Hobby pilots who fly by goggles want a small quadcopter for long, calm cruising over open fields, not for racing. They carry it in a small bag, fly several cells in an afternoon and land on short grass. They already own 18650 cells, analog 5.8 GHz goggles and a 2.4 GHz handset, so the craft must work with all three. Far from home they need position and cell voltage in the picture. Dealers sell it ready to fly and keep ordinary 3-inch propellers as spares. Settings are changed through USB without opening the craft.

The maker is a specialist firm with hand assembly, a soldering and test bench, 3D printers, a small router and a laser cutter. Its outside suppliers do circuit boards, moulding, turning, milling, sheet metal, composites, motors and radio modules.

| Need | Target or limit |
|---|---|
| Yearly volume | 200 |
| Rotors | four, 3 inch |
| Supply | one button-top 18650 cell, 18.4 × 65 mm, 3.7 V, changed without tools |
| Power in cruise | 32 W |
| Flight time in cruise | 12 min |
| Mass, ready to fly | 120 g at most |
| Size over turning propellers | 180 × 180 mm at most |
| Height with antennas | 110 mm at most |
| Full thrust | at least twice the weight |
| Camera aim | level to at least 20° upward |
| Video and control range | 1 km over open ground |
| Weather | dry, sunny, 0 to 35 °C |

## Design

Coordinates: x forward, y left, z up from the floor.

**1. What one cell allows**

A 3000 mAh cell holds 3.0 Ah × 3.7 V = 11.1 Wh. At 32 W that is 21 minutes, so 12 minutes leaves a reserve for wind, an ageing cell and the way home. I work with 110 g ready to fly, of which the cell is 46 g. Everything else has to stay small.

Full thrust sets the current. Four motors at 6 A peak take 24 A, and the electronics bring it to about 25 A. That calls for a high-drain 30 A cell and leaf contacts; an ordinary light-duty holder won't do.

**2. Where the cell goes**

The cell lies lengthwise under the frame in a stock holder, 77 × 20.8 mm.

- On top, the holder would cover a roof only 47 mm long and take the GPS antenna's view of the sky.
- Crosswise underneath, it would show the wind a width of 77 mm, against 20.8 mm lengthwise. That matters in a craft that cruises.

The holder sits 4.5 mm aft. Holder and cell, some 53 g, then pull back with about 240 g·mm, against the camera (2.1 g × 47.5 mm = 100 g·mm), the transmitter's converter and the nose. Rear legs and fuse, less the front feet, pull back another 40 g·mm or so, which moves the balance by 0.4 mm.

The craft stands on two front feet, 42 mm across, and a leg under each rear arm, which hold the cell 12 mm off the ground. Standing on the cell would save the rear legs, but its sleeve would take the wear, and a stone could dent the can and start a fire.

A 250 m/s² landing presses the 110 g craft down with 27.5 N. If the rear legs take it all, each gets 13.8 N. Straight legs would stand 21 mm outside the arms' narrowest section and load it to 13.8 × 21 / 7.8 mm³ = 37 MPa. So the legs lean in by 10 mm: 11 mm of lever gives 19 MPa, and the arms yield some 1.5 mm by estimate, which leaves the cell about 10 mm clear.

**3. Spacing the rotors**

The rotor axes are 59 mm from the middle on a true X, 83.4 mm apart side to side. The 76 mm discs clear each other by 7.4 mm and span 159 mm. Using the full 180 mm would put the axes 73.5 mm out and raise the bending at the arm roots by about a third, for a gap that isn't needed. Inward, the discs start 21 mm from the middle and the canopy's walls end at 18.25 mm.

**4. Turning a 3-inch propeller from 3.7 V**

Each propeller sits directly on a 1202.5 outrunner of 11,500 rpm/V.

- Torque constant: 60 / (2π × 11,500) = 0.83 mN·m/A.
- At 5 A, less 0.4 A idle current: 3.8 mN·m. At 6 A: 4.6 mN·m.
- Hover needs about 1.9 mN·m.
- Thrust is estimated at 58 gf a rotor at 5 A, or 232 gf in all: 2.1 times the weight.

Two ball bearings in each motor carry the shaft. The propeller pushes onto the 1.5 mm shaft, so a pilot changes it without tools.

**5. One piece from motor to camera**

The frame is a 3 mm plate with arms, camera cheeks, feet and rear legs in one piece, printed in ASA. A cut carbon plate would be stiffer, but cheeks and feet would become separate pieces with their own screws. A moulding tool isn't justified by 200 a year.

Each arm is two struts, each about 2.6 mm wide at the narrowest, measured across the arm. Lift gives 0.57 N × 33 mm = 19 N·mm there, about 2.4 MPa, so flight loads are small. The 3 mm thickness takes a full M2 × 3 insert.

Landings load the nose. The weakest section is at the canopy's front insert, where 15.6 × 3 mm of plate remains. A force of 25 N up at the tip gives 25 × 27.5 / 23.4 mm³ = 29 MPa. I work to that limit, but bending tests have yet to show that the printed plate bears it at the insert's hole.

**6. Aiming the camera and keeping it there**

A 14 mm camera turns between the cheeks on two M2 screws. Raised pads 5 mm across leave 0.05 mm a side, so the screws clamp at the pivot without bending the cheeks far. Ribs behind the camera stop it level and at 25° up. In a 250 m/s² landing, even 2.1 g acting 5 mm off the pivot would ask for only 2.6 N·mm; screws clamped at 50 N each hold 2 × 50 N × 0.2 × 1.9 mm = 38 N·mm by friction. A servo would add mass for something set between flights.

**7. Seeing a kilometre without cooking the transmitter**

At 1 km, free-space loss at 5.8 GHz is 108 dB. A 400 mW transmitter (26 dBm) leaves −82 dBm before antenna gain; 25 mW would leave 12 dB less.

It takes 1.8 W and radiates 0.4 W, so 1.4 W becomes heat. A 0.5 mm aluminium spreader with 12 cm² over both faces should run some 30 K above the air in flight. On a 35 °C day that is 65 °C where the spreader bears on the canopy, which rules out PLA and suits ASA. On the ground the transmitter stays off until the processor enables it.

The spreader, transmitter and GPS case share two screws through the roof, which saves fasteners.

**8. Wiring that lets the lid come off**

- The control board is 33 mm square, turned 45° so its edges face the arms. Silicone grommets keep motor vibration from its gyro.
- Motor leads are soldered from above. No plug that fits under the canopy carries 6 A.
- GPS and transmitter use plugs of four and five poles, so they can't be swapped. Their leads have slack to lift the canopy 25 mm while connected.
- The canopy's windows are open at the rim, so it lifts off over the soldered leads.
- USB has an opening of 11.6 × 9.1 mm, which runs into that wall's lead window, for a 10.6 × 8.5 mm plug body.

**Making, at 200 a year**

- Frame: filament printed with the deck on the bed, so the arms bend along their layers. The front feet lean out 25° from vertical and the rear legs lean in 17°, so neither needs support.
- Canopy and GPS case: filament printed, roof and lid on the bed; only lugs and ears need support.
- Control and converter boards: FR4, assembled and reflowed.
- Heat spreader: laser cut, tumbled because leads touch its edges, then black anodised.
- Pads: laser cut from adhesive foam and thermal silicone.
- Bought: motors, propellers, camera, holder, cell, fuse, GPS, transmitter, antennas, thermistor, grommets, inserts, screws, nuts and tape.

**Assembly**

1. Press eight inserts into the frame. Screw on the motors, then the holder. Solder the fuse to the holder's plus tab.
2. Clamp the camera and glue the converter to the nose.
3. Load the firmware, fit the grommets and solder the leads that enter the board from below.
4. Screw the board down and solder the remaining leads from above.
5. Build up the canopy: GPS on its foam, case, transmitter, spreader, screws and nuts, then the two antennas.
6. Plug in the canopy's leads and test the motors without propellers.
7. Screw down the canopy, tape nose and tail, and tuck the thermistor against the cell's place.
8. Press on the propellers and insert the cell.

For service, two screws free the canopy. A motor needs two more screws and three solder joints.

**Check against the brief**

- Volume of 200: met; that is four craft a week, and no piece needs a mould of its own.
- Four 3-inch rotors: met, 76 mm.
- One 18650, changed without tools: met; it snaps into the holder's 18.7 mm cradle. Whether the pilots' own cells give 25 A must be asked of the buyer.
- 32 W in cruise: estimate, to be tested.
- 12 minutes: 21 minutes by calculation, to be tested.
- 120 g: estimated at 110 g, of which 107 g are the pieces and the rest leads and components; to be weighed.
- 180 × 180 mm: met, 159 × 159 mm.
- 110 mm high: met, 93 mm above the cell's underside and 12 mm below it make 105 mm.
- Twice the weight in thrust: not shown. 2.1 is estimated at 3.7 V and 110 g; the craft may weigh 116 g at most (232 gf / 2); to be tested, above all on a low cell. Leaves, leads and shunt alone lose 0.12 V at 20 A, so mass must come off, or motor and propeller change.
- Camera to 20°: met, level to 25°.
- 1 km: to be tested.
- Dry, sunny weather, 0 to 35 °C: to be tested, with the transmitter's temperature first. Sun on the black canopy, on top of the 65 °C, and a cold cell's sag are still to be worked out.
- Position and cell voltage in the picture: GPS, voltage sensing and text overlay are wired; the firmware is to be tested.
- Handset: the receiver is 2.4 GHz; the buyer has yet to name the protocol.
- Short grass: the propellers sit 45 mm up; landings to be tested.

**Weak spots still open**

- The nose is good for only about a 0.1 m fall onto hard ground, by estimate. The lens stands 2 to 3 mm ahead of it, depending on its tilt. Before release the root must be strengthened and the cheeks lengthened past the lens.
- There is no switch. A cut-off would drop the craft from the air, so the processor reads voltage, current and cell heat; the firmware to warn the pilot and limit the throttle isn't in the model yet. Removing the cell isolates it. None of this stops a short after a crash, so a 30 A fuse sits between the holder's plus tab and the lead. It must carry full throttle, 25 A, and blow only on a short. Until its rating has been tested with that lead, and its heat under the tape, this protection isn't proven. Its resistance costs a little thrust.
- The holder is rated 25 A, which full throttle reaches. The firmware must hold the motors to 5 A each, or the holder must be rated higher.
- One rear leg alone takes about 20 N before its arm reaches 29 MPa, so a hard fall on one corner can break the arm and let the cell touch the ground. The 27.5 N landing on one leg already gives 39 MPa, so the struts must be widened. A stone higher than 12 mm still reaches the can, which needs a guard. Feet and legs also bend across their printed layers when the craft lands sliding. Drop tests have to cover this before release.

design.py (build123d, millimetres) builds the pieces and their assembly, and ends with product, the parts list, where each made piece names the folder of its shop programs. Its other words: bodies: what moves as one, the first standing still; joins: how the copies of a body hold; joints: a tree, each at 0 in the pose drawn; holds_by: the pair that keeps a setting, or hand, or load; stops: copies that meet at the end of a range; cables: drawn only; order: each copy with the way it comes from, and how far; show: about six seconds of the product at work; in_place: wound, tied or threaded where it sits; yearly: how many are made in a year; spec: the ratings, loads, sizes and flows of such a product; drives: what moves each axis; tools: tool points with their payload; balances: it walks, flies, swims or balances. Part 1 of 2:

FILE: design.py
"""Long-range FPV quadcopter: printed frame, 3-inch propellers, one 18650 cell. x is forward, y left, z up."""

import math

from build123d import *


# Main frame
ARM = 59  # middle of the craft to a rotor axis
ARMS = {"front left": 45, "rear left": 135, "rear right": 225, "front right": 315}
STAND = 12  # feet and legs hold the cell so far above the floor
DECK = STAND + 23.5  # top of the frame above the floor
PLATE = 3
UNDER = DECK - PLATE
ARM_W = 8
ARM_TIP = 7.5  # beyond the rotor axis
ARM_EDGE = [(16.7, 16.7), (26, 8.8), (34.5, 6), (44, 4.3), (52, ARM_W / 2)]  # along and across the arm, from the waist out
ARM_WINDOW = [(19, 10.3), (30, 4.5), (42, 1.6)]
ARM_WINDOW_R = 1.5
BAY = 31  # opening under the control board
BAY_CORNER = 29  # across its cut corners
BAY_FRONT = 7  # ahead of this the plate is whole, and carries the nose and the holder's front insert
NOSE = 54.5
NOSE_W = 18.6
NOSE_WINDOWS = [(35, 42), (44, 52)]  # both lie between the cheeks, which stiffen their rails; the first passes the camera's wires
NOSE_WINDOW_W = 12
TAB_SLOT_X, TAB_SLOT_W = 31, 4.6  # round the holder's minus tab; the nose's root beside it bears some 25 N at the cheeks' tips
TAIL = -43
TAIL_W = 17
TAIL_FORK = -30.5  # the fuse lies in the fork, against the holder's plus tab
TAIL_FORK_W = 13
CORNER_R = 1.5
CHEEK_LOW = STAND + 1.6
CHEEK_PLAY, PIVOT_PLAY, PIVOT_PAD_D = 0.3, 0.05, 5  # a side, to the camera; its screws draw the pads at the pivot against it
CHEEK_RAKE = 1.3  # the front edge leans back by so much at the bottom
FOOT_X = 34.8
FOOT_T = 2.8
FOOT_SPAN = 42
FOOT_H = STAND + 14
FOOT_BAR = 1.7
TOE = 0.6
LEG_ROOT, LEG_D, LEG_TOE, LEG_TOE_D = 47, 7, 37, 4  # rear legs, from the middle along their arms; they lean in, which spares the arms
STOP_T = 1.5  # tilt stops inside the cheeks
STOP_LOW = STAND + 5
LEAD_IN = 0.4

# Fasteners: ISO 7045, ISO 10642, ISO 4032 and heat-set inserts, all M2
M2, M2_PITCH, M2_CLEAR = 2, 0.4, 2.3
PAN_D, PAN_H = 4, 1.6
SUNK_D = 4.5
NUT_AF, NUT_H = 4, 1.6
INSERT_D, INSERT_L = 3, 3
MOTOR_SCREW_L, CAMERA_SCREW_L, CANOPY_SCREW_L, BOARD_SCREW_L, HOLDER_SCREW_L, CASE_SCREW_L = 5, 4, 5, 6, 4, 8
CAMERA_SCREW_SUNK = 0.4  # it then enters its thread by one diameter

# Canopy
CANOPY = 36.5
CANOPY_H = 12.5
CANOPY_R = 5
CANOPY_END = 23.5  # the front and rear corners are cut flat here
WALL = 0.9
ROOF_T = 0.7
ROOF = DECK + CANOPY_H
LUG_X, LUG_W, LUG_T = 27, 5.2, 2.5
WINDOW_W, WINDOW_H = 12, 4.5
USB_WINDOW_W, USB_WINDOW_H = 11.6, 9.1  # rear right wall; passes the largest USB Micro-B overmould, 10.6 x 8.5
LEAD_WINDOW_SHIFT = -3.6  # that wall's leads have their window beside it
SLOT_W = 1.1
SIDE_SLOTS = [(15.5, 13), (18.5, 8)]  # distance from the middle, length
END_SLOTS = [(12.8, 18), (16.2, 11)]
MAST_X = 20.5  # antenna at the rear, aerial at the front
MAST_SLOT = 5.5
SOCKET_D, SOCKET_L = 4.4, 5  # each mast is glued into a socket, which is tied to roof and end wall
STEM_BORE, SLEEVE_BORE = 2.1, 1.5
SHOULDER_D, SHOULDER_H = 1.4, 0.5  # the antenna's stem stands on it
COAX_SLIT, COAX_SLIT_TURN = 1.2, 60  # lets the antenna's coax into its socket from the side
PLUG_HOLE = (-17.9, 0.8, 4.5, 5.6)  # passes the antenna's U.FL plug; x, y, length, width
GPS_WIRE_HOLE = (-11.7, -4.5, 3.3, 8.5)
BOSS_D = 4.4  # the heat spreader is screwed against two bosses
VTX_RIB_Y, VTX_RIB_W, VTX_RIB_H = 5, 1.2, 0.6  # the transmitter lies against two ribs, between their lugs
VTX_LUG_L, VTX_PLAY = 1.2, 0.2

# GPS case, module and foam pad
FOAM = 1
CASE_X, CASE_L, CASE_W, CASE_H = 0.6, 18.8, 15, 7.3
CASE_WINDOW_X, CASE_WINDOW_L, CASE_WINDOW_W = 2.9, 9, 10
CASE_NOTCH = (9, 5.5)  # wide, high
LID_LIP = 0.3
EAR_Y, EAR_W, EAR_T = 9.7, 4.6, 1.4
GPS_PAD_X, GPS_PAD_L, GPS_PAD_W = 1, 19.8, 14.6
GPS_L, GPS_W, GPS_SHIELD, GPS_PCB = 16, 12.6, 2, 0.8
PATCH = 10.6
PATCH_TOP = CASE_H - ROOF_T

BOARD, BOARD_T = 33, 1
BOARD_HOLES, BOARD_HOLE_D = 25.5, 3  # whoop pattern, for M2 grommets
BOARD_TURN = 45
GROMMET_D, GROMMET_FOOT, GROMMET_LIP = 4.5, 2, 1
GROMMET_SQUEEZE = 0.3  # by the screws' heads
BOARD_Z = DECK + GROMMET_FOOT
BOARD_TOP = BOARD_Z + BOARD_T
BOARD_SCREW_R = BOARD_HOLES / math.sqrt(2)
USB_SHIFT = 5  # the socket's place along the rear right edge
PAD_ROW, PHASE_PITCH = 15, 5.7  # plated holes for the motors' and the cell's leads
PHASES = (PHASE_PITCH, 0, -PHASE_PITCH)  # the half bridges along each edge
PHASE_HOLES = dict.fromkeys(ARMS, PHASES) | {"rear right": (-0.9, -3.3, -PHASE_PITCH)}  # there all three lie beside the USB socket
CELL_HOLES = [("VBAT", "rear left", -PHASE_PITCH / 2), ("CELL_MINUS", "front left", PHASE_PITCH / 2)]
WIRE_ROW = 15.5  # plated holes for the thin leads
WIRE_HOLES = {  # what is wired there: each hole's net, its edge of the board and its place along that edge
    "converter": [("VTX_5V", "front right", 3.6), ("GND", "front right", 2.1), ("GND", "front right", -2.1), ("VBAT", "front right", -3.6)],
    "video switch": [("VIDEO_OFF", "front right", -7.3)],
    "camera": [("GND", "front right", -8.5), ("+5V", "front right", -9.7), ("CAMERA", "front right", -10.9)],
    "thermistor": [("CELL_HEAT", "rear right", -7.3), ("GND", "rear right", -8.5)],
}
SOCKETS = {"gps": (-8.2, -1.8), "transmitter": (8.1, -7.2)}  # JST ACH, keyed, plugged from above
POLES = {"gps": 4, "transmitter": 5}  # unlike, so that the two plugs can't be swapped; the fifth pole stays empty
ACH_PITCH, ACH_REAR, ACH_H = 1.2, 2.3, 1.4  # its leads leave so far from its middle
AERIAL_SOCKET = (-8.2, -8.35)  # U.FL
CONVERTER_X, CONVERTER_L, CONVERTER_W, CONVERTER_T = 46, 18, 14, 1.6
CONVERTER_ROW = -7.4  # its solder holes
CONVERTER_HOLES = [("VTX_5V", 5.2), ("GND", 3.4), ("GND", 1.6), ("VIDEO_OFF", -0.2), ("VBAT", -2)]  # net and y

# Video transmitter, clamped through a thermal pad by its heat spreader: 1.4 W leave 12 cm2 at a rise of some 30 K in flight
VTX_L, VTX_W, VTX_PCB = 15, 14, 0.8
SHIELD_X, SHIELD_L, SHIELD_W, SHIELD_H = 0.5, 9, 12, 2
VTX_PLUG_X, PLUG_D, PLUG_H = -6, 2.4, 2.5  # U.FL as mated
VTX_Z = ROOF - ROOF_T - VTX_RIB_H
VTX_PAD_T, VTX_PAD_SQUEEZE = 0.5, 0.1
SPREADER, SPREADER_T = 28, 0.5  # a square that is turned like the canopy
SPREADER_REAR, SPREADER_FRONT, SPREADER_W = -8.5, 16, 34  # its corners are cut off for the leads
SPREADER_NOTCH = 6  # round the antenna's plug
SPREADER_TOP = VTX_Z - VTX_PCB - SHIELD_H - VTX_PAD_T + VTX_PAD_SQUEEZE
SPREADER_Z = SPREADER_TOP - SPREADER_T

# Motor 1202.5, heights from its mounting face; mount: M2 on a 9 mm circle
MOTOR_PCD = 9
SHAFT_HOLE = 4
BASE_H, BASE_D, LOBE_W = 2, 6.6, 3.4
TUBE_D, TUBE_H, TUBE_STEP = 5, 6.9, 3.2
BEARING_D, BEARING_W, BEARING_RACE = 4, 2, 2.3  # 681X ZZ
BEARING_Z = (1, TUBE_H - BEARING_W)
STATOR_D, STACK, STATOR_Z, TEETH = 12, 2.5, 3.4, 9
YOKE_D, TOOTH_W, SHOE_T, SHOE_GAP = 6.4, 1.1, 0.6, 0.9
COIL_T = 0.62
BELL_D, RING_T, RING_Z, RING_H = 15, 0.45, 2.7, 3.8
MAGNETS, MAGNET_T, MAGNET_H, MAGNET_ARC = 12, 0.9, 2.8, 25
SEAT_D, SEAT_Z = 8, 9.1
SPOKES, SPOKE_W = 12, 0.7
BELL_WINDOW = (4.2, 6.7)  # from radius to radius
SHAFT_D, SHAFT_OUT = 1.5, 4.6
GROOVE_D, GROOVE_Z, CLIP_D, CLIP_T, WASHER_D, WASHER_T = 1.1, 0.4, 2.8, 0.3, 2.4, 0.3

# Propeller 3018
HUB_L, HUB_W, HUB_H = 10, 6.6, 5.6
HUB_DRAFT = 0.06
GUIDE_H, RELIEF_D = 3.4, 1.7  # the bore guides the 1.5 mm shaft so far, and is wider above
RIBS, RIB_D, RIB_CIRCLE = 3, 0.5, 1.3  # there the shaft's last millimetre crushes these ribs: 36 N to push on, 27 mN m to slip, 12 MPa in the hub
HUB_HOLES = 5  # two M2 holes, as on every T-mount
PITCH, STEEPEST = 45.7, 23  # 1.8 inch; toward the hub the blade's angle stays at so many degrees
BLADE = [  # radius; y and z of the leading edge; y of the trailing edge; camber; thickness
    (2, 2.5, 4.0, -2.5, 0.2, 1.6),
    (6.5, 3.2, 4.4, -3.6, 0.4, 1.3),
    (10, 3.8, 4.9, -4.9, 0.5, 1.1),
    (14, 4.2, 5.2, -5.4, 0.5, 0.9),
    (20, 4.4, 5.3, -4.7, 0.5, 0.75),
    (26, 4.3, 5.0, -3.3, 0.4, 0.6),
    (32, 3.8, 4.6, -2.0, 0.3, 0.5),
    (35.5, 3.1, 4.4, -1.5, 0.2, 0.4),
    (37.2, 2.4, 4.2, -1.4, 0.15, 0.35),
    (38, 1.2, 4.0, -1.2, 0.1, 0.3),
]
ROTORS = {"front left": (149, -1), "rear left": (81, 1), "rear right": (68, -1), "front right": (127, 1)}  # blades' angle; 1 spins anticlockwise

# Camera, 14 mm nano size; lengths from its pivot
PIVOT_X, PIVOT_Z = 47.5, STAND + 11
TILT, TILT_MOST = 15, 25
CAMERA_W, CAMERA_BACK, CAMERA_BOX = 14, 6, 4.4
CAMERA_WALL, CAMERA_NECK, CAMERA_FRONT, CAMERA_LUG = 0.7, 9.6, 3.2, 4.8
CAMERA_INSERT_D, CAMERA_THREAD = 3.2, 2.6
SENSOR_X, SENSOR_PCB = -4.6, 0.8
BARREL_D, HOOD_D, HOOD_X, LENS_X, GLASS_D = 8, 9.4, 5.6, 9.2, 3.4

# Cell 18650 and its holder
CELL_D, CELL_L, BUTTON_D, BUTTON_H = 18.4, 65, 6.6, 1.2
CELL_Z = STAND + CELL_D / 2
HOLDER_X, HOLDER_L, HOLDER_W, HOLDER_H = -4.5, 77, 20.8, 14.3
HOLDER_END, HOLDER_POST, HOLDER_SIDE_H = 1.5, 5, 8.5  # its end walls, their returns, and the low side walls
END_SLOT_W, END_SLOT_H = 5, 11.3
HOLDER_HOLES, HOLDER_HOLE_D, HOLDER_HEAD_Z = 36, M2_CLEAR, STAND + 19  # its own two countersunk holes, for M2: its floor bears on the inserts
CRADLE_D = 18.7  # takes the largest 18650 cell
CLIP_X, CLIP_L, CLIP_H = 20, 12.5, 15.6
CLIP_BARB, CLIP_PRESS = 0.7, 0.04  # a side: with the leaves they hold 35 N or more, 80 times the cell's weight
KEY_Y, KEY_W, KEY_GAP = 4.4, 1.2, 0.3  # two ribs pass the cell's button and stop its flat end 0.5 short of the plus leaf
LEAF_T, LEAF_W, LEAF_LOW, LEAF_PRESS = 0.3, 6, STAND + 6.5, 0.4
LEAF_X = HOLDER_L / 2 - HOLDER_END - LEAF_T / 2
TAB_W, TAB_H = 3, 3.3  # each leaf ends in a solder tab
BEAD_X, BEAD_L, BEAD_T, BEAD_H = -33.6, 3.4, 2, 4  # thermistor, taped against the cell's right flank
FUSE_L, FUSE_W, FUSE_CAP = 10.1, 3.1, 2.6  # square; one cap is soldered to the holder's plus tab, the other bears the lead

# Antennas
HEAD_D, HEAD_H, HEAD_R, HEAD_WALL = 17, 13, 1.2, 0.7
NECK_D, NECK_H = 6, 3.6
STEM_D = 2
STEM = [(0, 0, 0), (0, 1.6, 7), (-0.3, 4.6, 20), (-0.7, 7, 32), (-1, 8.1, 40)]  # as bent, from the roof to the neck
HEAD_LEAN = 4.5
LOBE_WIRE = 0.6
SLEEVE_D, WHIP_D = 1.3, 0.8
SLEEVE = [(0, 0, 0), (0.3, -1.3, 3), (1.4, -5.8, 10.4)]
WHIP = [SLEEVE[-1], (1.3, -13, 20.5), (0.9, -20, 28.4), (1.1, -24.5, 30.6), (1.3, -29.5, 32)]
MAST_FOOT = ROOF - SOCKET_L + SHOULDER_H

# Tape wraps: x, width to the left and to the right, top of the side, half width of the crown, crown; heights from the cell's underside
TAPE_T = 0.2
NOSE_TAPE = [(33.4, 10.4, 10.4, 23.7, 8.2, 26.6), (FOOT_X, 10.4, 10.4, 23.7, 8, 26.6), (43, 9.3, 9.3, 23.9, 7, 26.7), (50, 9.3, 9.3, 23.9, 7, 26.7), (54, 9.3, 9.3, 23.9, 7.3, 25.8)]
TAIL_TAPE = [(-45.6, 10.4, 10.4, 21.6, 7.5, 23.2), (TAIL, 10.4, 10.4, 22.2, 8.4, 23.9), (-37, 10.4, 11.2, 22.4, 8, 25.3), (-31, 10.4, 11.2, 22.8, 8, 25.6)]
TAIL_TAPE_LOW = STAND + 7.5

UP = (Align.CENTER, Align.CENTER, Align.MIN)
DOWN = (Align.CENTER, Align.CENTER, Align.MAX)


def sin(degrees):
    return math.sin(math.radians(degrees))


def cos(degrees):
    return math.cos(math.radians(degrees))


def mirrored(points):
    return [(u, -v) for u, v in points]


# ---------------------------------------------------------------- printed pieces


def arm_sketch():
    """One arm along x, from the middle of the craft: two struts that meet in the motor's pad."""
    tip = ARM + ARM_TIP
    with BuildSketch() as arm:
        with BuildLine():
            Line((0, 0), ARM_EDGE[0])
            Spline(ARM_EDGE, tangents=[(1, -1), (1, 0)])
            Line(ARM_EDGE[-1], (tip - ARM_W / 2, ARM_W / 2))
            RadiusArc((tip - ARM_W / 2, ARM_W / 2), (tip, 0), ARM_W / 2)
            mirror(about=Plane.XZ)
        make_face()
    with BuildSketch() as window:
        with BuildLine():
            ThreePointArc(ARM_WINDOW)
            ThreePointArc(mirrored(ARM_WINDOW))
            ThreePointArc(ARM_WINDOW[-1], (ARM_WINDOW[-1][0] + ARM_WINDOW_R, 0), mirrored(ARM_WINDOW)[-1])
            Line(ARM_WINDOW[0], mirrored(ARM_WINDOW)[0])
        make_face()
        fillet(window.vertices().group_by(Axis.X)[0], ARM_WINDOW_R)
    return arm.sketch - window.sketch


def cheek():
    """The left camera cheek with its pivot pad, its tilt stop and its foot."""
    inside, outside = CAMERA_W / 2 + CHEEK_PLAY, NOSE_W / 2
    stop_x, stop_back = PIVOT_X - CAMERA_BACK, FOOT_X + FOOT_T
    ridge = PIVOT_Z - CAMERA_BACK * sin(TILT_MOST / 2) / cos(TILT_MOST / 2)
    stop_top = ridge + (stop_x - stop_back) * cos(TILT_MOST) / sin(TILT_MOST)
    with BuildPart() as side:
        with BuildSketch(Plane.XZ.offset(-inside)) as wall:
            Polygon((FOOT_X, CHEEK_LOW), (NOSE - CHEEK_RAKE, CHEEK_LOW), (NOSE, UNDER), (FOOT_X, UNDER), align=None)
            fillet(wall.vertices().group_by(Axis.Y)[0].sort_by(Axis.X)[-1], CORNER_R)
        extrude(amount=inside - outside)
        chamfer(side.edges().group_by(Axis.Y)[0].sort_by(Axis.X)[-1], LEAD_IN)
        with BuildSketch(Plane.XZ.offset(-inside)), Locations((PIVOT_X, PIVOT_Z)):
            Circle(PIVOT_PAD_D / 2 + LEAD_IN)
        extrude(amount=CHEEK_PLAY - PIVOT_PLAY, taper=60)
        with BuildSketch(Plane.XZ.offset(-inside)):
            Polygon((stop_back, STOP_LOW), (stop_x, STOP_LOW), (stop_x, ridge), (stop_back, stop_top), align=None)
        extrude(amount=STOP_T)
        with BuildSketch(Plane.YZ.offset(FOOT_X)):
            Polygon((inside, 0), (FOOT_SPAN / 2, 0), (FOOT_SPAN / 2, TOE), (outside, FOOT_H), (inside, FOOT_H), align=None)
            slope = (FOOT_H - TOE) / (FOOT_SPAN / 2 - outside)
            top = FOOT_H - FOOT_BAR * (slope + math.hypot(1, slope))
            post = outside + FOOT_BAR
            Polygon((post, FOOT_BAR), (post + (top - FOOT_BAR) / slope, FOOT_BAR), (post, top), align=None, mode=Mode.SUBTRACT)
        extrude(amount=FOOT_T)
        with Locations(Plane((PIVOT_X, outside - CAMERA_SCREW_SUNK, PIVOT_Z), z_dir=(0, 1, 0))):
            CounterSinkHole(M2_CLEAR / 2, SUNK_D / 2, counter_sink_angle=90)
            Cylinder(SUNK_D / 2, CAMERA_SCREW_SUNK, align=UP, mode=Mode.SUBTRACT)
    return side.part


def rear_leg():
    """The leg of an arm along x, from the ground up to the plate."""
    with BuildPart() as leg:
        for x, z, d in ((LEG_TOE, 0, LEG_TOE_D), (LEG_ROOT, UNDER, LEG_D)):
            with BuildSketch(Plane.XY.offset(z)), Locations((x, 0)):
                Circle(d / 2)
        loft(ruled=True)
    return leg.part


def make_main_frame():
    arm, left, leg = arm_sketch(), cheek(), rear_leg()
    with BuildSketch() as bay:
        Rectangle(BAY, BAY, rotation=BOARD_TURN)
        with Locations((BAY_FRONT, 0)):
            Rectangle(BAY_FRONT + BAY_CORNER / 2, BAY_CORNER, align=(Align.MAX, Align.CENTER), mode=Mode.INTERSECT)
        fillet(bay.vertices(), CORNER_R)
    with BuildPart() as frame:
        with BuildSketch(Plane.XY.offset(UNDER)):
            with PolarLocations(0, len(ARMS), ARMS["front left"]):
                add(arm)
            Rectangle(NOSE, NOSE_W, align=(Align.MIN, Align.CENTER))
            Rectangle(-TAIL, TAIL_W, align=(Align.MAX, Align.CENTER))
            add(bay.sketch, mode=Mode.SUBTRACT)
            for back, front in NOSE_WINDOWS:
                with Locations(((back + front) / 2, 0)):
                    RectangleRounded(front - back, NOSE_WINDOW_W, CORNER_R, mode=Mode.SUBTRACT)
            with Locations((TAB_SLOT_X, 0)):
                RectangleRounded(sum(NOSE_WINDOWS[0]) / 2 - TAB_SLOT_X, TAB_SLOT_W, CORNER_R / 2, align=(Align.MIN, Align.CENTER), mode=Mode.SUBTRACT)
            with Locations((TAIL, 0)):
                RectangleRounded(2 * (TAIL_FORK - TAIL), TAIL_FORK_W, CORNER_R, mode=Mode.SUBTRACT)
        extrude(amount=PLATE)
        add([left, left.mirror(Plane.XZ)])
        add([Rot(0, 0, ARMS[name]) * leg for name in ("rear left", "rear right")])
        with Locations(Plane((0, 0, UNDER), x_dir=(1, 0, 0), z_dir=(0, 0, -1))):
            with PolarLocations(ARM, len(ARMS), ARMS["front left"]):
                Hole(SHAFT_HOLE / 2, PLATE)
                with GridLocations(MOTOR_PCD, 0, 2, 1):
                    Hole(M2_CLEAR / 2, PLATE)
        with Locations(INSERTS):
            Hole(INSERT_D / 2, PLATE)
    return frame.part


def canopy_sketch(inset):
    with BuildSketch() as outline:
        Rectangle(CANOPY - 2 * inset, CANOPY - 2 * inset, rotation=BOARD_TURN)
        ends = outline.vertices().sort_by(Axis.Y)
        fillet([ends[0], ends[-1]], CANOPY_R - inset)
        Rectangle(2 * (CANOPY_END - inset), 2 * CANOPY, mode=Mode.INTERSECT)
    return outline.sketch


def make_canopy():
    """Its rim stands on z = 0."""
    ceiling = CANOPY_H - ROOF_T
    outside, inside = canopy_sketch(0), canopy_sketch(WALL)
    with BuildPart() as canopy:
        extrude(outside, CANOPY_H)
        with BuildSketch():
            SlotCenterToCenter(2 * LUG_X, LUG_W)
        extrude(amount=LUG_T)
        extrude(inside, ceiling, mode=Mode.SUBTRACT)
        with Locations((0, 0, ceiling)):
            with GridLocations(0, 2 * EAR_Y, 1, 2):
                Cylinder(BOSS_D / 2, ROOF - ROOF_T - SPREADER_TOP, align=DOWN)
            with GridLocations(0, 2 * VTX_RIB_Y, 1, 2):
                Box(VTX_L + 2 * VTX_PLAY, VTX_RIB_W, VTX_RIB_H, align=DOWN)
            with GridLocations(VTX_L + 2 * VTX_PLAY + VTX_LUG_L, 2 * VTX_RIB_Y, 2, 2):
                Box(VTX_LUG_L, VTX_RIB_W, VTX_RIB_H + VTX_PCB, align=DOWN)
        for name, angle in ARMS.items():
            with Locations(Rot(0, 0, angle) * Pos(CANOPY / 2, LEAD_WINDOW_SHIFT if name == "rear right" else 0, 0)):
                Box(4 * WALL, WINDOW_W, WINDOW_H, align=UP, mode=Mode.SUBTRACT)
        with Locations(Rot(0, 0, ARMS["rear right"]) * Pos(CANOPY / 2, USB_SHIFT, 0)):
            Box(4 * WALL, USB_WINDOW_W, USB_WINDOW_H, align=UP, mode=Mode.SUBTRACT)
        with BuildSketch(Plane.XY.offset(CANOPY_H)):
            for far, long in SIDE_SLOTS:
                with GridLocations(0, 2 * far, 1, 2):
                    Rectangle(long, SLOT_W)
            for far, long in END_SLOTS:
                with GridLocations(2 * far, 0, 2, 1):
                    Rectangle(SLOT_W, long)
            for x, y, long, wide in (GPS_WIRE_HOLE, PLUG_HOLE):
                with Locations((x, y)):
                    Rectangle(long, wide)
        extrude(amount=-ROOF_T, mode=Mode.SUBTRACT)
        with BuildSketch(Plane.XY.offset(CANOPY_H)):
            with PolarLocations(MAST_X, 2):
                Circle(SOCKET_D / 2)
                Rectangle(CANOPY_END - MAST_X - WALL / 2, SOCKET_D - WALL, align=(Align.MIN, Align.CENTER))
        extrude(amount=-SOCKET_L)
        with Locations((0, 0, CANOPY_H)), GridLocations(2 * MAST_X, 0, 2, 1):
            Box(SLOT_W, MAST_SLOT, ROOF_T, align=DOWN, mode=Mode.SUBTRACT)
        with Locations((MAST_X, 0, CANOPY_H)):
            Hole(SLEEVE_BORE / 2, SOCKET_L)
        with Locations((-MAST_X, 0, MAST_FOOT - DECK)):
            Cylinder(STEM_BORE / 2, SOCKET_L, align=UP, mode=Mode.SUBTRACT)
            Cone(SHOULDER_D / 2, STEM_BORE / 2, SHOULDER_H, align=DOWN, mode=Mode.SUBTRACT)
        with BuildSketch(Plane.XY.offset(CANOPY_H)), Locations(Location((-MAST_X, 0), COAX_SLIT_TURN)):
            Rectangle(SOCKET_D / 2 + LEAD_IN, COAX_SLIT, align=(Align.MIN, Align.CENTER))
        extrude(amount=-SOCKET_L, mode=Mode.SUBTRACT)
        with GridLocations(0, 2 * EAR_Y, 1, 2):
            Hole(M2_CLEAR / 2)
        with GridLocations(2 * LUG_X, 0, 2, 1):
            Hole(M2_CLEAR / 2)
    return canopy.part


def make_gps_case():
    """Open below, and notched at the back for the wires. Its walls stand on the foam pad, at z = 0; its ears reach down to the roof."""
    with BuildPart() as case:
        with Locations((CASE_X, 0, 0)):
            Box(CASE_L, CASE_W, CASE_H, align=UP)
        with Locations((CASE_X, 0, CASE_H)):
            Box(CASE_L + 2 * LID_LIP, CASE_W + 2 * LID_LIP, ROOF_T, align=DOWN)
        for x in (EAR_W / 2, -EAR_W / 2 - WALL):  # gussets, on both sides of each ear
            with BuildSketch(Plane.YZ.offset(x)):
                Polygon((CASE_W / 2, -FOAM), (EAR_Y, -FOAM), (EAR_Y, EAR_T - FOAM), (CASE_W / 2, PATCH_TOP), align=None)
                mirror(about=Plane.YZ)
            extrude(amount=WALL)
        with BuildSketch(Plane.XY.offset(-FOAM)):
            SlotCenterToCenter(2 * EAR_Y, EAR_W, rotation=90)
            Rectangle(EAR_W, CASE_W - 2 * WALL, mode=Mode.SUBTRACT)
        extrude(amount=EAR_T)
        with Locations((CASE_X, 0, 0)):
            Box(CASE_L - 2 * WALL, CASE_W - 2 * WALL, PATCH_TOP, align=UP, mode=Mode.SUBTRACT)
        with Locations((CASE_X - CASE_L / 2, 0, 0)):
            Box(2 * WALL, *CASE_NOTCH, align=UP, mode=Mode.SUBTRACT)
        with Locations((CASE_WINDOW_X, 0, CASE_H)):
            Box(CASE_WINDOW_L, CASE_WINDOW_W, ROOF_T, align=DOWN, mode=Mode.SUBTRACT)
        with GridLocations(0, 2 * EAR_Y, 1, 2):
            Hole(M2_CLEAR / 2)
    return case.part


# ---------------------------------------------------------------- propellers, bought


def blade_section(row, hand):
    """A cambered aerofoil with a round nose and a sharp trailing edge."""
    r, lead_y, lead_z, trail_y, camber, thickness = row
    slope = min(PITCH / (2 * math.pi * r), sin(STEEPEST) / cos(STEEPEST))
    leading, trailing = Vector(r, hand * lead_y, lead_z), Vector(r, hand * trail_y, lead_z - slope * (lead_y - trail_y))
    crest, nose, belly = (leading + trailing) / 2 + Vector(0, 0, 2.25 * camber), Vector(0, 0, 0.75 * thickness), Vector(0, 0, 0.6 * thickness)
    with BuildLine() as section:
        Bezier(leading, leading + nose, crest + belly, trailing)
        Bezier(trailing, crest - belly, leading - nose, leading)
    return section.wire()


def propeller(hand):
    """Two blades on an oval hub, whose seat is z = 0. hand: 1 spins anticlockwise from above, -1 clockwise."""
    blade = Solid.make_loft([blade_section(row, hand) for row in BLADE])
    holes = [hub_guide(), hub_holes()]
    with BuildPart() as prop:
        for z, less in ((0, HUB_DRAFT), (HUB_H / 2, 0), (HUB_H, HUB_DRAFT)):
            with BuildSketch(Plane.XY.offset(z)):
                Ellipse(HUB_L / 2 - less, HUB_W / 2 - less)
        loft(ruled=True)
        with PolarLocations(0, 2):
            add(blade)
        add(holes, mode=Mode.SUBTRACT)
    return prop.part


def hub_guide():
    with BuildPart() as guide:
        Cylinder(SHAFT_D / 2, GUIDE_H, align=UP)
        Cone(SHAFT_D / 2 + LEAD_IN, SHAFT_D / 2, LEAD_IN, align=UP)
    return guide.part


def hub_holes():
    with BuildPart() as holes:
        with BuildSketch(Plane.XY.offset(GUIDE_H)):
            Circle(RELIEF_D / 2)
            with PolarLocations((RIB_CIRCLE + RIB_D) / 2, RIBS, 90):
                Circle(RIB_D / 2, mode=Mode.SUBTRACT)
        extrude(amount=HUB_H - GUIDE_H)
        with GridLocations(HUB_HOLES, 0, 2, 1):
            Cylinder(M2 / 2, HUB_H, align=UP)
    return holes.part


def make_propeller_cw():
    return propeller(-1)


def make_propeller_ccw():
    return propeller(1)


# ---------------------------------------------------------------- boards, pads and heat spreader


def make_control_board():
    with BuildPart() as board:
        with BuildSketch():
            RectangleRounded(BOARD, BOARD, (BOARD - BOARD_HOLES) / 2)
        extrude(amount=BOARD_T)
        with GridLocations(BOARD_HOLES, BOARD_HOLES, 2, 2):
            Hole(BOARD_HOLE_D / 2)
    return board.part


def make_converter_board():
    with BuildPart() as board:
        Box(CONVERTER_L, CONVERTER_W, CONVERTER_T, align=UP)
    return board.part


def make_gps_pad():
    with BuildPart() as pad:
        with BuildSketch():
            RectangleRounded(GPS_PAD_L, GPS_PAD_W, FOAM / 2)
            with Locations((-GPS_PAD_X, 0)), GridLocations(0, GPS_PAD_W, 1, 2):  # clears the case's ears
                RectangleRounded(EAR_W + 2 * FOAM, 2 * FOAM, FOAM / 2, mode=Mode.SUBTRACT)
        extrude(amount=FOAM)
    return pad.part


def make_transmitter_pad():
    with BuildPart() as pad:
        with BuildSketch():
            RectangleRounded(SHIELD_L, SHIELD_W, VTX_PAD_T)
        extrude(amount=VTX_PAD_T)
    return pad.part


def make_heat_spreader():
    with BuildPart() as plate:
        with BuildSketch() as outline:
            Rectangle(SPREADER, SPREADER, rotation=BOARD_TURN)
            with Locations((SPREADER_REAR, 0)):
                Rectangle(SPREADER_FRONT - SPREADER_REAR, SPREADER_W, align=(Align.MIN, Align.CENTER), mode=Mode.INTERSECT)
            with Locations((SHIELD_X - SHIELD_L / 2, 0)):
                Rectangle(SPREADER, SPREADER_NOTCH, align=(Align.MAX, Align.CENTER), mode=Mode.SUBTRACT)
            fillet(outline.vertices(), CORNER_R)
        extrude(amount=SPREADER_T)
        with GridLocations(0, 2 * EAR_Y, 1, 2):
            Hole(M2_CLEAR / 2)
    return plate.part


# ---------------------------------------------------------------- motor, bought


def ring(outer, inner, high, z=0):
    with BuildPart() as part:
        with BuildSketch(Plane.XY.offset(z)):
            Circle(outer / 2)
            Circle(inner / 2, mode=Mode.SUBTRACT)
        extrude(amount=high)
    return part.part


def make_motor_base():
    with BuildPart() as base:
        with BuildSketch():
            Circle(BASE_D / 2)
            with PolarLocations(0, 2, angular_range=180):
                SlotCenterToCenter(MOTOR_PCD, LOBE_W)
        extrude(amount=BASE_H)
        Cylinder(TUBE_D / 2, TUBE_H, align=UP)
        Hole(TUBE_STEP / 2)
        Cylinder(BEARING_D / 2, BEARING_Z[0] + BEARING_W, align=UP, mode=Mode.SUBTRACT)
        with Locations((0, 0, BEARING_Z[1])):
            Cylinder(BEARING_D / 2, BEARING_W, align=UP, mode=Mode.SUBTRACT)
        with PolarLocations(MOTOR_PCD / 2, 4):
            Hole(M2 / 2)
    return base.part


def make_motor_stator():
    with BuildPart() as stator:
        with BuildSketch(Plane.XY.offset(STATOR_Z)):
            Circle(STATOR_D / 2)
            Circle(STATOR_D / 2 - SHOE_T, mode=Mode.SUBTRACT)
            with PolarLocations(STATOR_D / 2, TEETH, 180 / TEETH):
                Rectangle(4 * SHOE_T, SHOE_GAP, mode=Mode.SUBTRACT)
            with PolarLocations(0, TEETH):
                Rectangle(STATOR_D / 2 - SHOE_T / 2, TOOTH_W, align=(Align.MIN, Align.CENTER))
            Circle(YOKE_D / 2)
            Circle(TUBE_D / 2, mode=Mode.SUBTRACT)
        extrude(amount=STACK)
    return stator.part


def make_motor_coils():
    start = YOKE_D / 2 + 0.1
    with BuildPart() as coil:
        with BuildSketch(Plane.YZ.offset(start)), Locations((0, STATOR_Z + STACK / 2)):
            RectangleRounded(TOOTH_W + 2 * COIL_T, STACK + 2 * COIL_T, COIL_T)
            Rectangle(TOOTH_W, STACK, mode=Mode.SUBTRACT)
        extrude(amount=STATOR_D / 2 - SHOE_T - start - 0.15)
    with BuildPart() as coils:
        with PolarLocations(0, TEETH):
            add(coil.part)
    return coils.part


def make_bearing_outer_ring():
    return ring(BEARING_D, BEARING_RACE + 0.1, BEARING_W)


def make_bearing_inner_ring():
    return ring(BEARING_RACE, SHAFT_D, BEARING_W)


def make_motor_bell():
    rim, bore, ring_top = BELL_D / 2, BELL_D / 2 - RING_T, RING_Z + RING_H
    with BuildSketch() as window:
        Circle(BELL_WINDOW[1])
        Circle(BELL_WINDOW[0], mode=Mode.SUBTRACT)
        with PolarLocations(0, SPOKES):
            Rectangle(BELL_D, SPOKE_W, align=(Align.MIN, Align.CENTER), mode=Mode.SUBTRACT)
        fillet(window.vertices(), 0.35)
    with BuildPart() as bell:
        with BuildSketch(Plane.XZ):
            with BuildLine():
                Polyline((SEAT_D / 2, SEAT_Z), (SHAFT_D / 2, SEAT_Z), (SHAFT_D / 2, TUBE_H), (BEARING_RACE / 2, TUBE_H), (BEARING_RACE / 2, TUBE_H + 0.4),
                         (STATOR_D / 2 - SHOE_T, TUBE_H + 0.4), (bore - 0.5, ring_top), (bore - 0.5, ring_top - 0.4), (bore, ring_top - 0.4), (bore, ring_top), (rim, ring_top))
                RadiusArc((SEAT_D / 2, SEAT_Z), (rim, ring_top), 5)
            make_face()
        revolve(axis=Axis.Z)
        extrude(window.sketch, SEAT_Z, mode=Mode.SUBTRACT)
        with GridLocations(HUB_HOLES, 0, 2, 1):
            Hole(M2 / 2)
    return bell.part


def make_motor_ring():
    return ring(BELL_D, BELL_D - 2 * RING_T, RING_H, RING_Z)


def make_motor_magnet():
    with BuildPart() as magnet:
        with BuildSketch(Plane.XZ), Locations((BELL_D / 2 - RING_T - MAGNET_T / 2, STATOR_Z + STACK / 2)):
            Rectangle(MAGNET_T, MAGNET_H)
        revolve(axis=Axis.Z, revolution_arc=MAGNET_ARC)
    return magnet.part


def make_motor_shaft():
    with BuildPart() as shaft:
        Cylinder(SHAFT_D / 2, SEAT_Z + SHAFT_OUT, align=UP)
        chamfer(shaft.edges().group_by(Axis.Z)[-1], 0.2)
        add(ring(SHAFT_D, GROOVE_D, CLIP_T, GROOVE_Z), mode=Mode.SUBTRACT)
    return shaft.part


def make_motor_washer():
    return ring(WASHER_D, SHAFT_D + 0.05, WASHER_T, GROOVE_Z + CLIP_T)


def make_motor_clip():
    with BuildPart() as clip:
        add(ring(CLIP_D, GROOVE_D, CLIP_T, GROOVE_Z))
        Box(CLIP_D, 0.8 * GROOVE_D, CLIP_D, align=(Align.MIN, Align.CENTER, Align.MIN), mode=Mode.SUBTRACT)
    return clip.part


# ---------------------------------------------------------------- camera, bought: it looks along x, and tilts about y


def make_camera_case():
    with BuildPart() as case:
        with BuildSketch(Plane.YZ.offset(-CAMERA_BACK)):
            RectangleRounded(CAMERA_W, CAMERA_W, CAMERA_WALL)
        extrude(amount=CAMERA_BOX)
        with BuildSketch(Plane.YZ.offset(CAMERA_FRONT)):
            RectangleRounded(CAMERA_NECK, CAMERA_NECK, CAMERA_WALL)
        extrude(amount=-CAMERA_FRONT - CAMERA_BACK)
        Cylinder(CAMERA_LUG / 2, CAMERA_W, rotation=(90, 0, 0))
        with BuildSketch(Plane.YZ.offset(-CAMERA_BACK)):
            Rectangle(CAMERA_W - 2 * CAMERA_WALL, CAMERA_W - 2 * CAMERA_WALL)
        extrude(amount=CAMERA_BOX - CAMERA_WALL, mode=Mode.SUBTRACT)
        Cylinder(BARREL_D / 2, 2 * CAMERA_BACK, rotation=(0, 90, 0), mode=Mode.SUBTRACT)
        with GridLocations(0, CAMERA_W, 1, 2):
            Cylinder(CAMERA_INSERT_D / 2, 2 * CAMERA_THREAD, rotation=(90, 0, 0), mode=Mode.SUBTRACT)
    return case.part


def make_camera_insert():
    return ring(CAMERA_INSERT_D, M2, CAMERA_THREAD)


def make_camera_board():
    side = CAMERA_W - 2 * CAMERA_WALL
    with BuildPart() as board:
        with BuildSketch(Plane.YZ.offset(SENSOR_X)):
            Rectangle(side, side)
        extrude(amount=SENSOR_PCB)
        with BuildSketch(Plane.YZ.offset(SENSOR_X)):  # 1/3 inch image sensor
            Rectangle(6.4, 5.4)
        extrude(amount=2 * SENSOR_PCB)
    return board.part


def make_camera_lens():
    back, hood, glass = CAMERA_BOX - CAMERA_BACK, HOOD_D / 2, GLASS_D / 2
    with BuildPart() as lens:
        with BuildSketch():
            Polygon((back, glass), (LENS_X - 0.5, glass), (LENS_X - 0.2, glass + 0.3), (LENS_X - 0.4, hood - 1.1), (LENS_X, hood - 1), (LENS_X, hood - 0.4), (LENS_X - 0.4, hood),
                    (HOOD_X, hood), (HOOD_X, BARREL_D / 2), (back, BARREL_D / 2), align=None)
        revolve(axis=Axis.X)
    return lens.part


def make_camera_glass():
    with BuildPart() as glass:
        with BuildSketch():
            with BuildLine():
                Polyline((LENS_X, 0), (0, 0), (0, GLASS_D / 2), (LENS_X - 0.5, GLASS_D / 2))
                TangentArc((LENS_X, 0), (LENS_X - 0.5, GLASS_D / 2), tangent=(0, 1))
            make_face()
        revolve(axis=Axis.X)
    return glass.part


# ---------------------------------------------------------------- cell and holder, bought: they hang cell down, about the cell's middle


def make_cell():
    with BuildPart() as cell:
        Cylinder(CELL_D / 2, CELL_L - BUTTON_H, align=UP)
        fillet(cell.edges().filter_by(GeomType.CIRCLE), 0.5)
        Cylinder(BUTTON_D / 2, CELL_L, align=UP)
    return cell.part


def contact(end):
    """The leaf at that end of the holder: from its solder tab down the end wall, and back up in a bow that presses on the cell."""
    top, low = UNDER - CELL_Z, LEAF_LOW - CELL_Z
    nose = CELL_L / 2 - LEAF_PRESS + LEAF_T / 2
    with BuildPart() as spring:
        with BuildSketch(Plane.XZ):
            with BuildLine():
                FilletPolyline([(end * x, z) for x, z in ((LEAF_X, top), (LEAF_X, low), (nose + 1.5, low), (nose, -1.2), (nose, 1.2), (nose + 1.5, 4.5))], radius=0.9)
                offset(amount=LEAF_T / 2, side=Side.BOTH)
            make_face()
        extrude(amount=LEAF_W / 2, both=True)
        with Locations((end * LEAF_X, 0, top)):
            Box(2 * LEAF_T, LEAF_W, LEAF_T, align=UP, mode=Mode.SUBTRACT)
            Box(LEAF_T, TAB_W, TAB_H, align=UP)
    return spring.part


def make_plus_contact():
    return contact(-1)


def make_minus_contact():
    return contact(1)


def make_cell_holder():
    """Polarised: its two ribs are at the tail end, where the cell's button lies."""
    top, room = UNDER - CELL_Z, HOLDER_L - 2 * HOLDER_END
    mouth, grip = CELL_D / 2 - CLIP_BARB, CELL_D / 2 - CLIP_PRESS
    barb_z, tip_z = -math.sqrt(grip**2 - mouth**2), top - CLIP_H
    ramp_z = barb_z - (CRADLE_D / 2 - mouth) * mouth / barb_z  # the barb's ramp is tangent to the cell
    contacts = [make_plus_contact(), make_minus_contact()]
    with BuildPart() as clips:
        with BuildSketch(Plane.YZ):
            Polygon((CRADLE_D / 2, top), (CRADLE_D / 2, ramp_z), (mouth, barb_z), (mouth + CLIP_BARB, tip_z), (HOLDER_W / 2, tip_z), (HOLDER_W / 2, top), align=None)
            mirror(about=Plane.YZ)
        extrude(amount=CLIP_L / 2, both=True)
    with BuildPart() as tray:
        with BuildSketch(Plane.XY.offset(top)):
            RectangleRounded(HOLDER_L, HOLDER_W, 1)
        extrude(amount=-HOLDER_H)
        with Locations((0, 0, top - HOLDER_SIDE_H)):  # room for fingers
            Box(HOLDER_L - 2 * HOLDER_POST, HOLDER_W, HOLDER_H, align=DOWN, mode=Mode.SUBTRACT)
        Box(room, CRADLE_D, CRADLE_D, align=DOWN, mode=Mode.SUBTRACT)
        with GridLocations(2 * CLIP_X, 0, 2, 1):
            add(clips.part)
        with BuildSketch(Plane.YZ), Locations((0, (CELL_D - CRADLE_D) / 2)):  # the clips hold the cell up against its cradle
            Circle(CRADLE_D / 2)
            Rectangle(CRADLE_D, CRADLE_D, align=(Align.CENTER, Align.MIN), mode=Mode.INTERSECT)
        extrude(amount=room / 2, both=True, mode=Mode.SUBTRACT)
        with Locations((-room / 2, 0, top)), GridLocations(0, 2 * KEY_Y, 1, 2):
            Box((room - CELL_L) / 2 + BUTTON_H - KEY_GAP, KEY_W, HOLDER_H, align=(Align.MIN, Align.CENTER, Align.MAX))
        with Locations((0, 0, top - HOLDER_H)), GridLocations(HOLDER_L - HOLDER_END, 0, 2, 1):
            Box(HOLDER_END, END_SLOT_W, END_SLOT_H, align=UP, mode=Mode.SUBTRACT)
        with Locations(Location((0, 0, HOLDER_HEAD_Z - CELL_Z), (180, 0, 0))), GridLocations(HOLDER_HOLES, 0, 2, 1):
            CounterSinkHole(HOLDER_HOLE_D / 2, SUNK_D / 2, PLATE, 90)
            Cylinder(SUNK_D / 2, PLATE, align=UP, mode=Mode.SUBTRACT)
        add(contacts, mode=Mode.SUBTRACT)
    return tray.part


def make_fuse():
    with BuildPart() as fuse:
        Box(FUSE_L, FUSE_W, FUSE_W, align=UP)
    return fuse.part


def make_thermistor():
    with BuildPart() as bead:
        Box(BEAD_L, BEAD_T, BEAD_H)
        fillet(bead.edges(), BEAD_T / 4)
    return bead.part


# ---------------------------------------------------------------- radio parts, bought


def make_gps_board():
    with BuildPart() as board:
        Box(GPS_L - 1, GPS_W - 1, GPS_SHIELD, align=UP)
        with Locations((0, 0, GPS_SHIELD)):
            Box(GPS_L, GPS_W, GPS_PCB, align=UP)
    return board.part


def make_gps_patch():
    with BuildPart() as patch:
        with BuildSketch(Plane.XY.offset(GPS_SHIELD + GPS_PCB)):
            RectangleRounded(PATCH, PATCH, 0.5)
        extrude(amount=PATCH_TOP - GPS_SHIELD - GPS_PCB)
        with Locations((0.6, 0.6, PATCH_TOP)):  # soldered feed pin
            Cone(1.3, 0.8, 0.3, align=UP)
    return patch.part


def make_transmitter_board():
    with BuildPart() as board:
        Box(VTX_L, VTX_W, VTX_PCB, align=DOWN)
    return board.part


def make_transmitter_shield():
    with BuildPart() as shield:
        with Locations((SHIELD_X, 0, -VTX_PCB)):
            Box(SHIELD_L, SHIELD_W, SHIELD_H, align=DOWN)
        with Locations((VTX_PLUG_X, 0, -VTX_PCB)):  # U.FL socket with the antenna's plug
            Cylinder(PLUG_D / 2, PLUG_H, align=DOWN)
    return shield.part


def bent_rod(d, points, start, end=None, tail=0):
    """A round lead through points, which leaves the first along start; tail: a straight length before it."""
    end = end or Vector(points[-1]) - Vector(points[-2])
    with BuildPart() as rod:
        with BuildLine() as path:
            if tail:
                Line(Vector(points[0]) - Vector(start) * tail, points[0])
            Spline(points, tangents=[start, end])
        with BuildSketch(Plane(path.wire() @ 0, z_dir=start)):
            Circle(d / 2)
        sweep(path=path.wire())
    return rod.part


def make_antenna_stem():
    return bent_rod(STEM_D, STEM, (0, 0, 1), (0, sin(HEAD_LEAN), cos(HEAD_LEAN)), ROOF - MAST_FOOT)


def make_antenna_base():
    """The floor of the head and its neck, which starts at z = 0."""
    with BuildPart() as base:
        Cylinder(NECK_D / 2, NECK_H, align=UP)
        with Locations((0, 0, NECK_H)):
            Cylinder(HEAD_D / 2 - HEAD_WALL - HEAD_R, HEAD_WALL, align=UP)
    return base.part


def make_antenna_cap():
    with BuildPart() as cap:
        with Locations((0, 0, NECK_H)):
            Cylinder(HEAD_D / 2, HEAD_H, align=UP)
            fillet(cap.edges().filter_by(GeomType.CIRCLE), HEAD_R)
            Cylinder(HEAD_D / 2 - HEAD_WALL - HEAD_R, HEAD_WALL, align=UP, mode=Mode.SUBTRACT)
        with Locations((0, 0, NECK_H + HEAD_WALL)):
            Cylinder(HEAD_D / 2 - HEAD_WALL, HEAD_H - 2 * HEAD_WALL, align=UP, mode=Mode.SUBTRACT)
    return cap.part


def make_antenna_element():
    """Four leaning lobes round the feed post, for right-hand polarisation."""
    floor, radius = NECK_H + HEAD_WALL, HEAD_D / 5
    with BuildPart() as element:
        with Locations((0, 0, floor)):
            Cylinder(STEM_D / 2, HEAD_H / 2, align=UP)
        with Locations((0, 0, floor + HEAD_H / 2 - 1)), PolarLocations(radius + 0.7, 4):
            Torus(radius, LOBE_WIRE / 2, rotation=(50, 0, 0))
    return element.part


def make_aerial_sleeve():
    return bent_rod(SLEEVE_D, SLEEVE, (0, 0, 1), tail=ROOF - MAST_FOOT)

def make_aerial_whip():
    return bent_rod(WHIP_D, WHIP, (Vector(SLEEVE[-1]) - Vector(SLEEVE[-2])).normalized())


# ---------------------------------------------------------------- tape, grommets and fasteners, bought


def wrap(rows, low):
    """Tape laid over the top and down both sides, through rows along x."""
    with BuildPart() as tape:
        for more, mode in ((TAPE_T, Mode.ADD), (0, Mode.SUBTRACT)):
            for x, left, right, side, crown, top in rows:
                flanks = [[(way * (wide + more), low - (TAPE_T - more)), (way * (wide + more), STAND + side + more / 2), (way * (crown + more / 2), STAND + top + more)] for way, wide in zip(SIDES, (left, right))]
                with BuildSketch(Plane.YZ.offset(x)) as section:
                    Polygon(*flanks[0], *flanks[1][::-1], align=None)
                    fillet(section.vertices().sort_by(Axis.Y)[2:], 1 + more)
            loft(ruled=True, mode=mode)
    return tape.part


def make_nose_tape():
    sleeve = wrap(NOSE_TAPE, CHEEK_LOW + CORNER_R / 3)
    with BuildPart() as tape:
        add(sleeve)
        with Locations((FOOT_X + FOOT_T + 0.1, 0, FOOT_H - 0.5)):  # cut away round the feet
            Box(FOOT_X, FOOT_SPAN, FOOT_H, align=(Align.MAX, Align.CENTER, Align.MAX), mode=Mode.SUBTRACT)
    return tape.part


def make_tail_tape():
    return wrap(TAIL_TAPE, TAIL_TAPE_LOW)


def make_grommet():
    with BuildPart() as grommet:
        Cylinder(GROMMET_D / 2, GROMMET_FOOT + BOARD_T + GROMMET_LIP, align=UP)
        chamfer(grommet.edges().filter_by(GeomType.CIRCLE), GROMMET_LIP / 3)
        add(ring(GROMMET_D, BOARD_HOLE_D, BOARD_T, GROMMET_FOOT), mode=Mode.SUBTRACT)
        Hole(M2 / 2)
    return grommet.part


def pan_screw(length):
    with BuildPart() as screw:
        Cylinder(PAN_D / 2, PAN_H, align=UP)
        fillet(screw.edges().group_by(Axis.Z)[-1], 0.55 * PAN_H)
        Cylinder(M2 / 2, length, align=DOWN)
        chamfer(screw.edges().group_by(Axis.Z)[0], 0.24)
        with BuildSketch(Plane.XY.offset(PAN_H)):  # cross recess
            with PolarLocations(0, 2, angular_range=180):
                Rectangle(0.55 * PAN_D, 0.5)
        extrude(amount=-0.6 * PAN_H, mode=Mode.SUBTRACT)
    return screw.part


def sunk_screw(length):
    with BuildPart() as screw:
        Cone(M2 / 2, SUNK_D / 2, (SUNK_D - M2) / 2, align=DOWN)
        Cylinder(M2 / 2, length, align=DOWN)
        chamfer(screw.edges().group_by(Axis.Z)[0], 0.2)
        with BuildSketch():
            RegularPolygon(0.65, 6, major_radius=False)
        extrude(amount=-0.75, mode=Mode.SUBTRACT)
    return screw.part


def make_nut():
    with BuildPart() as nut:
        with BuildSketch():
            RegularPolygon(NUT_AF / 2, 6, major_radius=False, rotation=90)
        extrude(amount=NUT_H)
        Hole(M2 / 2)
    return nut.part


def make_frame_insert():
    return ring(INSERT_D, M2, INSERT_L, -INSERT_L)


# ---------------------------------------------------------------- places

SIDES = (1, -1)
FLIP = Rot(180, 0, 0)
MOTORS = [Rot(0, 0, angle) * Pos(ARM, 0, DECK) for angle in ARMS.values()]
BELLS = [Pos(motor.position) * Rot(0, 0, ROTORS[name][0]) for name, motor in zip(ARMS, MOTORS)]
SPINS = [ROTORS[name][1] for name in ARMS]
BOARD_SCREWS = [Rot(0, 0, angle) * Pos(BOARD_SCREW_R, 0, DECK) for angle in range(0, 360, 90)]
HOLDER_SCREWS = [Pos(HOLDER_X + side * HOLDER_HOLES / 2, 0, DECK) for side in SIDES]
CANOPY_SCREWS = [Pos(side * LUG_X, 0, DECK) for side in SIDES]
INSERTS = BOARD_SCREWS + HOLDER_SCREWS + CANOPY_SCREWS
CONTROL = Location((0, 0, BOARD_Z), (0, 0, BOARD_TURN))
CAMERA = Pos(PIVOT_X, 0, PIVOT_Z) * Rot(0, -TILT, 0)
HOLDER = Pos(HOLDER_X, 0, CELL_Z)
BEAD = Pos(BEAD_X, -(CELL_D + BEAD_T) / 2, CELL_Z + BEAD_H / 8)
FUSE = Pos(HOLDER_X - LEAF_X + (LEAF_T + FUSE_L) / 2, 0, UNDER)
ANTENNA = Pos(-MAST_X, 0, ROOF)
HEAD = ANTENNA * Pos(STEM[-1]) * Rot(-HEAD_LEAN, 0, 0)

if __name__ == "__main__":
    base, stator, coils, bell, flux_ring = make_motor_base(), make_motor_stator(), make_motor_coils(), make_motor_bell(), make_motor_ring()
    magnet, shaft, washer, clip = make_motor_magnet(), make_motor_shaft(), make_motor_washer(), make_motor_clip()
    outer, inner, cw, ccw = make_bearing_outer_ring(), make_bearing_inner_ring(), make_propeller_cw(), make_propeller_ccw()
    nut, insert, grommet, camera_insert = make_nut(), make_frame_insert(), make_grommet(), make_camera_insert()
    motor_screw, canopy_screw, board_screw, case_screw = map(pan_screw, (MOTOR_SCREW_L, CANOPY_SCREW_L, BOARD_SCREW_L, CASE_SCREW_L))
    camera_screw, holder_screw = sunk_screw(CAMERA_SCREW_L), sunk_screw(HOLDER_SCREW_L)
    assembly = Compound(children=[
        Location((0, 0, 0)) * make_main_frame(),  # Main frame-1
        Location((0, 0, DECK)) * make_canopy(),  # Canopy-1
        Location((0, 0, ROOF + FOAM)) * make_gps_case(),  # GPS case-1
        *[place * Pos(0, 0, SEAT_Z) * cw for place, spin in zip(BELLS, SPINS) if spin < 0],  # Propeller CW
        *[place * Pos(0, 0, SEAT_Z) * ccw for place, spin in zip(BELLS, SPINS) if spin > 0],  # Propeller CCW
        CONTROL * make_control_board(),  # Control board-1
        Location((CONVERTER_X, 0, DECK)) * make_converter_board(),  # Converter board-1
        Location((GPS_PAD_X, 0, ROOF)) * make_gps_pad(),  # GPS pad-1
        Location((SHIELD_X, 0, SPREADER_TOP)) * make_transmitter_pad(),  # Transmitter pad-1
        Location((0, 0, SPREADER_Z)) * make_heat_spreader(),  # Heat spreader-1
        *[place * insert for place in INSERTS],  # Frame insert
        *[place * base for place in MOTORS],  # Motor base
        *[place * stator for place in MOTORS],  # Motor stator
        *[place * coils for place in MOTORS],  # Motor coils
        *[place * Pos(0, 0, z) * outer for place in MOTORS for z in BEARING_Z],  # Motor bearing outer ring
        *[place * Pos(0, 0, z) * inner for place in BELLS for z in BEARING_Z],  # Motor bearing inner ring
        *[place * bell for place in BELLS],  # Motor bell
        *[place * flux_ring for place in BELLS],  # Motor ring
        *[place * Rot(0, 0, 360 * k / MAGNETS) * magnet for place in BELLS for k in range(MAGNETS)],  # Motor magnet
        *[place * shaft for place in BELLS],  # Motor shaft
        *[place * washer for place in BELLS],  # Motor washer
        *[place * clip for place in BELLS],  # Motor clip
        *[place * Pos(side * MOTOR_PCD / 2, 0, -PLATE) * FLIP * motor_screw for place in MOTORS for side in SIDES],  # Motor screw
        CAMERA * make_camera_case(),  # Camera case-1
        *[CAMERA * Pos(0, side * CAMERA_W / 2, 0) * Rot(90 * side, 0, 0) * camera_insert for side in SIDES],  # Camera insert
        CAMERA * make_camera_board(),  # Camera board-1
        CAMERA * make_camera_lens(),  # Camera lens-1
        CAMERA * make_camera_glass(),  # Camera glass-1
        *[CAMERA * Pos(0, side * (NOSE_W / 2 - CAMERA_SCREW_SUNK), 0) * Rot(-90 * side, 0, 0) * camera_screw for side in SIDES],  # Camera screw
        HOLDER * make_cell_holder(),  # Cell holder-1
        HOLDER * make_plus_contact(),  # Plus contact-1
        HOLDER * make_minus_contact(),  # Minus contact-1
        HOLDER * Location((CELL_L / 2, 0, 0), (0, -90, 0)) * make_cell(),  # Cell-1
        BEAD * make_thermistor(),  # Thermistor-1
        FUSE * make_fuse(),  # Fuse-1
        *[place * Pos(0, 0, HOLDER_HEAD_Z - DECK) * FLIP * holder_screw for place in HOLDER_SCREWS],  # Holder screw
        *[place * grommet for place in BOARD_SCREWS],  # Grommet
        *[place * Pos(0, 0, GROMMET_FOOT + BOARD_T + GROMMET_LIP - GROMMET_SQUEEZE) * board_screw for place in BOARD_SCREWS],  # Board screw
        *[place * Location((0, 0, LUG_T), (0, 0, 30)) * canopy_screw for place in CANOPY_SCREWS],  # Canopy screw
        *[Location((0, side * EAR_Y, ROOF + EAR_T), (0, 0, 20)) * case_screw for side in SIDES],  # Case screw
        *[Location((0, side * EAR_Y, SPREADER_Z - NUT_H)) * nut for side in SIDES],  # Case nut
        Location((CASE_X, 0, ROOF + FOAM)) * make_gps_board(),  # GPS board-1
        Location((CASE_WINDOW_X, 0, ROOF + FOAM)) * make_gps_patch(),  # GPS patch-1
        Location((0, 0, VTX_Z)) * make_transmitter_board(),  # Transmitter board-1
        Location((0, 0, VTX_Z)) * make_transmitter_shield(),  # Transmitter shield-1
        ANTENNA * make_antenna_stem(),  # Antenna stem-1
        HEAD * make_antenna_base(),  # Antenna base-1
        HEAD * make_antenna_cap(),  # Antenna cap-1
        HEAD * make_antenna_element(),  # Antenna element-1
        Location((MAST_X, 0, ROOF)) * make_aerial_sleeve(),  # Aerial sleeve-1
        Location((MAST_X, 0, ROOF)) * make_aerial_whip(),  # Aerial whip-1
        Location((0, 0, 0)) * make_nose_tape(),  # Nose tape-1
        Location((0, 0, 0)) * make_tail_tape(),  # Tail tape-1
    ])

# ---------------------------------------------------------------- wiring

CELL_LEAD, POWER_LEAD, MOTOR_LEAD, SIGNAL_LEAD, COAX = 1.8, 1.4, 1, 0.8, 1.13  # silicone wire of 20, 26, 28 and 30 AWG; U.FL coax
PLUG_LEAD = 0.6  # thin-walled 30 AWG, for JST ACH contacts, which take insulation of 0.5 to 0.63
ARCHES = {"front left": 4.5, "rear left": 2.5, "rear right": 1.2, "front right": 3}  # slack of the motors' leads above each arm
WAYS = {  # what each loose lead passes between its ends, with heights from the cell's underside; those from the canopy have loops, so that it lifts 25 mm with them plugged in
    "cell plus": [(-31.3, 5.9, 24.5), (-25.5, 11.5, 24.8), (-19, 16, 24.7), (-13.5, 16.2, 24.4)],
    "cell minus": [(29.7, 4.8, 24.5), (26.1, 9.6, 24.6), (20.1, 14.7, 24.7), (13.7, 16.1, 24.4)],
    "thermistor signal": [(-32.4, -10.8, 15.7), (-29.9, -10.8, 21), (-29.4, -11, 24.7), (-26.2, -10.1, 28.8), (-21.3, -9.9, 28.9), (-17.9, -8.1, 27.6)],
    "thermistor ground": [(-34, -10.8, 16.3), (-33.1, -10.4, 22.4), (-30.4, -7.9, 24.9), (-27, -6.7, 28.2), (-21.8, -8, 28.5), (-18.7, -7, 27.6)],
    "video 5 V": [(35.5, 5.7, 25.8), (32.3, 5.5, 26), (27.8, 4.5, 27.9), (25.5, 1.1, 30), (24.5, -6, 30), (21.7, -10.9, 28.6), (17.5, -11.7, 27.6)],
    "video ground": [(35.8, 4, 25.8), (31.9, 3.9, 26), (28.7, 2.9, 27.7), (26.7, -0.1, 30.6), (25.5, -6.5, 31.7), (21.1, -12.6, 29.1), (16, -13, 27.6)],
    "converter ground": [(35.4, 1.9, 25.8), (32.9, 1, 25.9), (29, -2.4, 27.5), (24.9, -8.9, 28), (18.7, -15.6, 27.6), (13.4, -15.4, 27.3)],
    "video switch": [(35.8, -0.5, 25.7), (32.4, -1.9, 25.2), (29.2, -4, 24.6), (24, -7.8, 24.4), (16.8, -9.7, 24.3), (10.5, -10.6, 24.1), (6.9, -13.2, 24.7)],
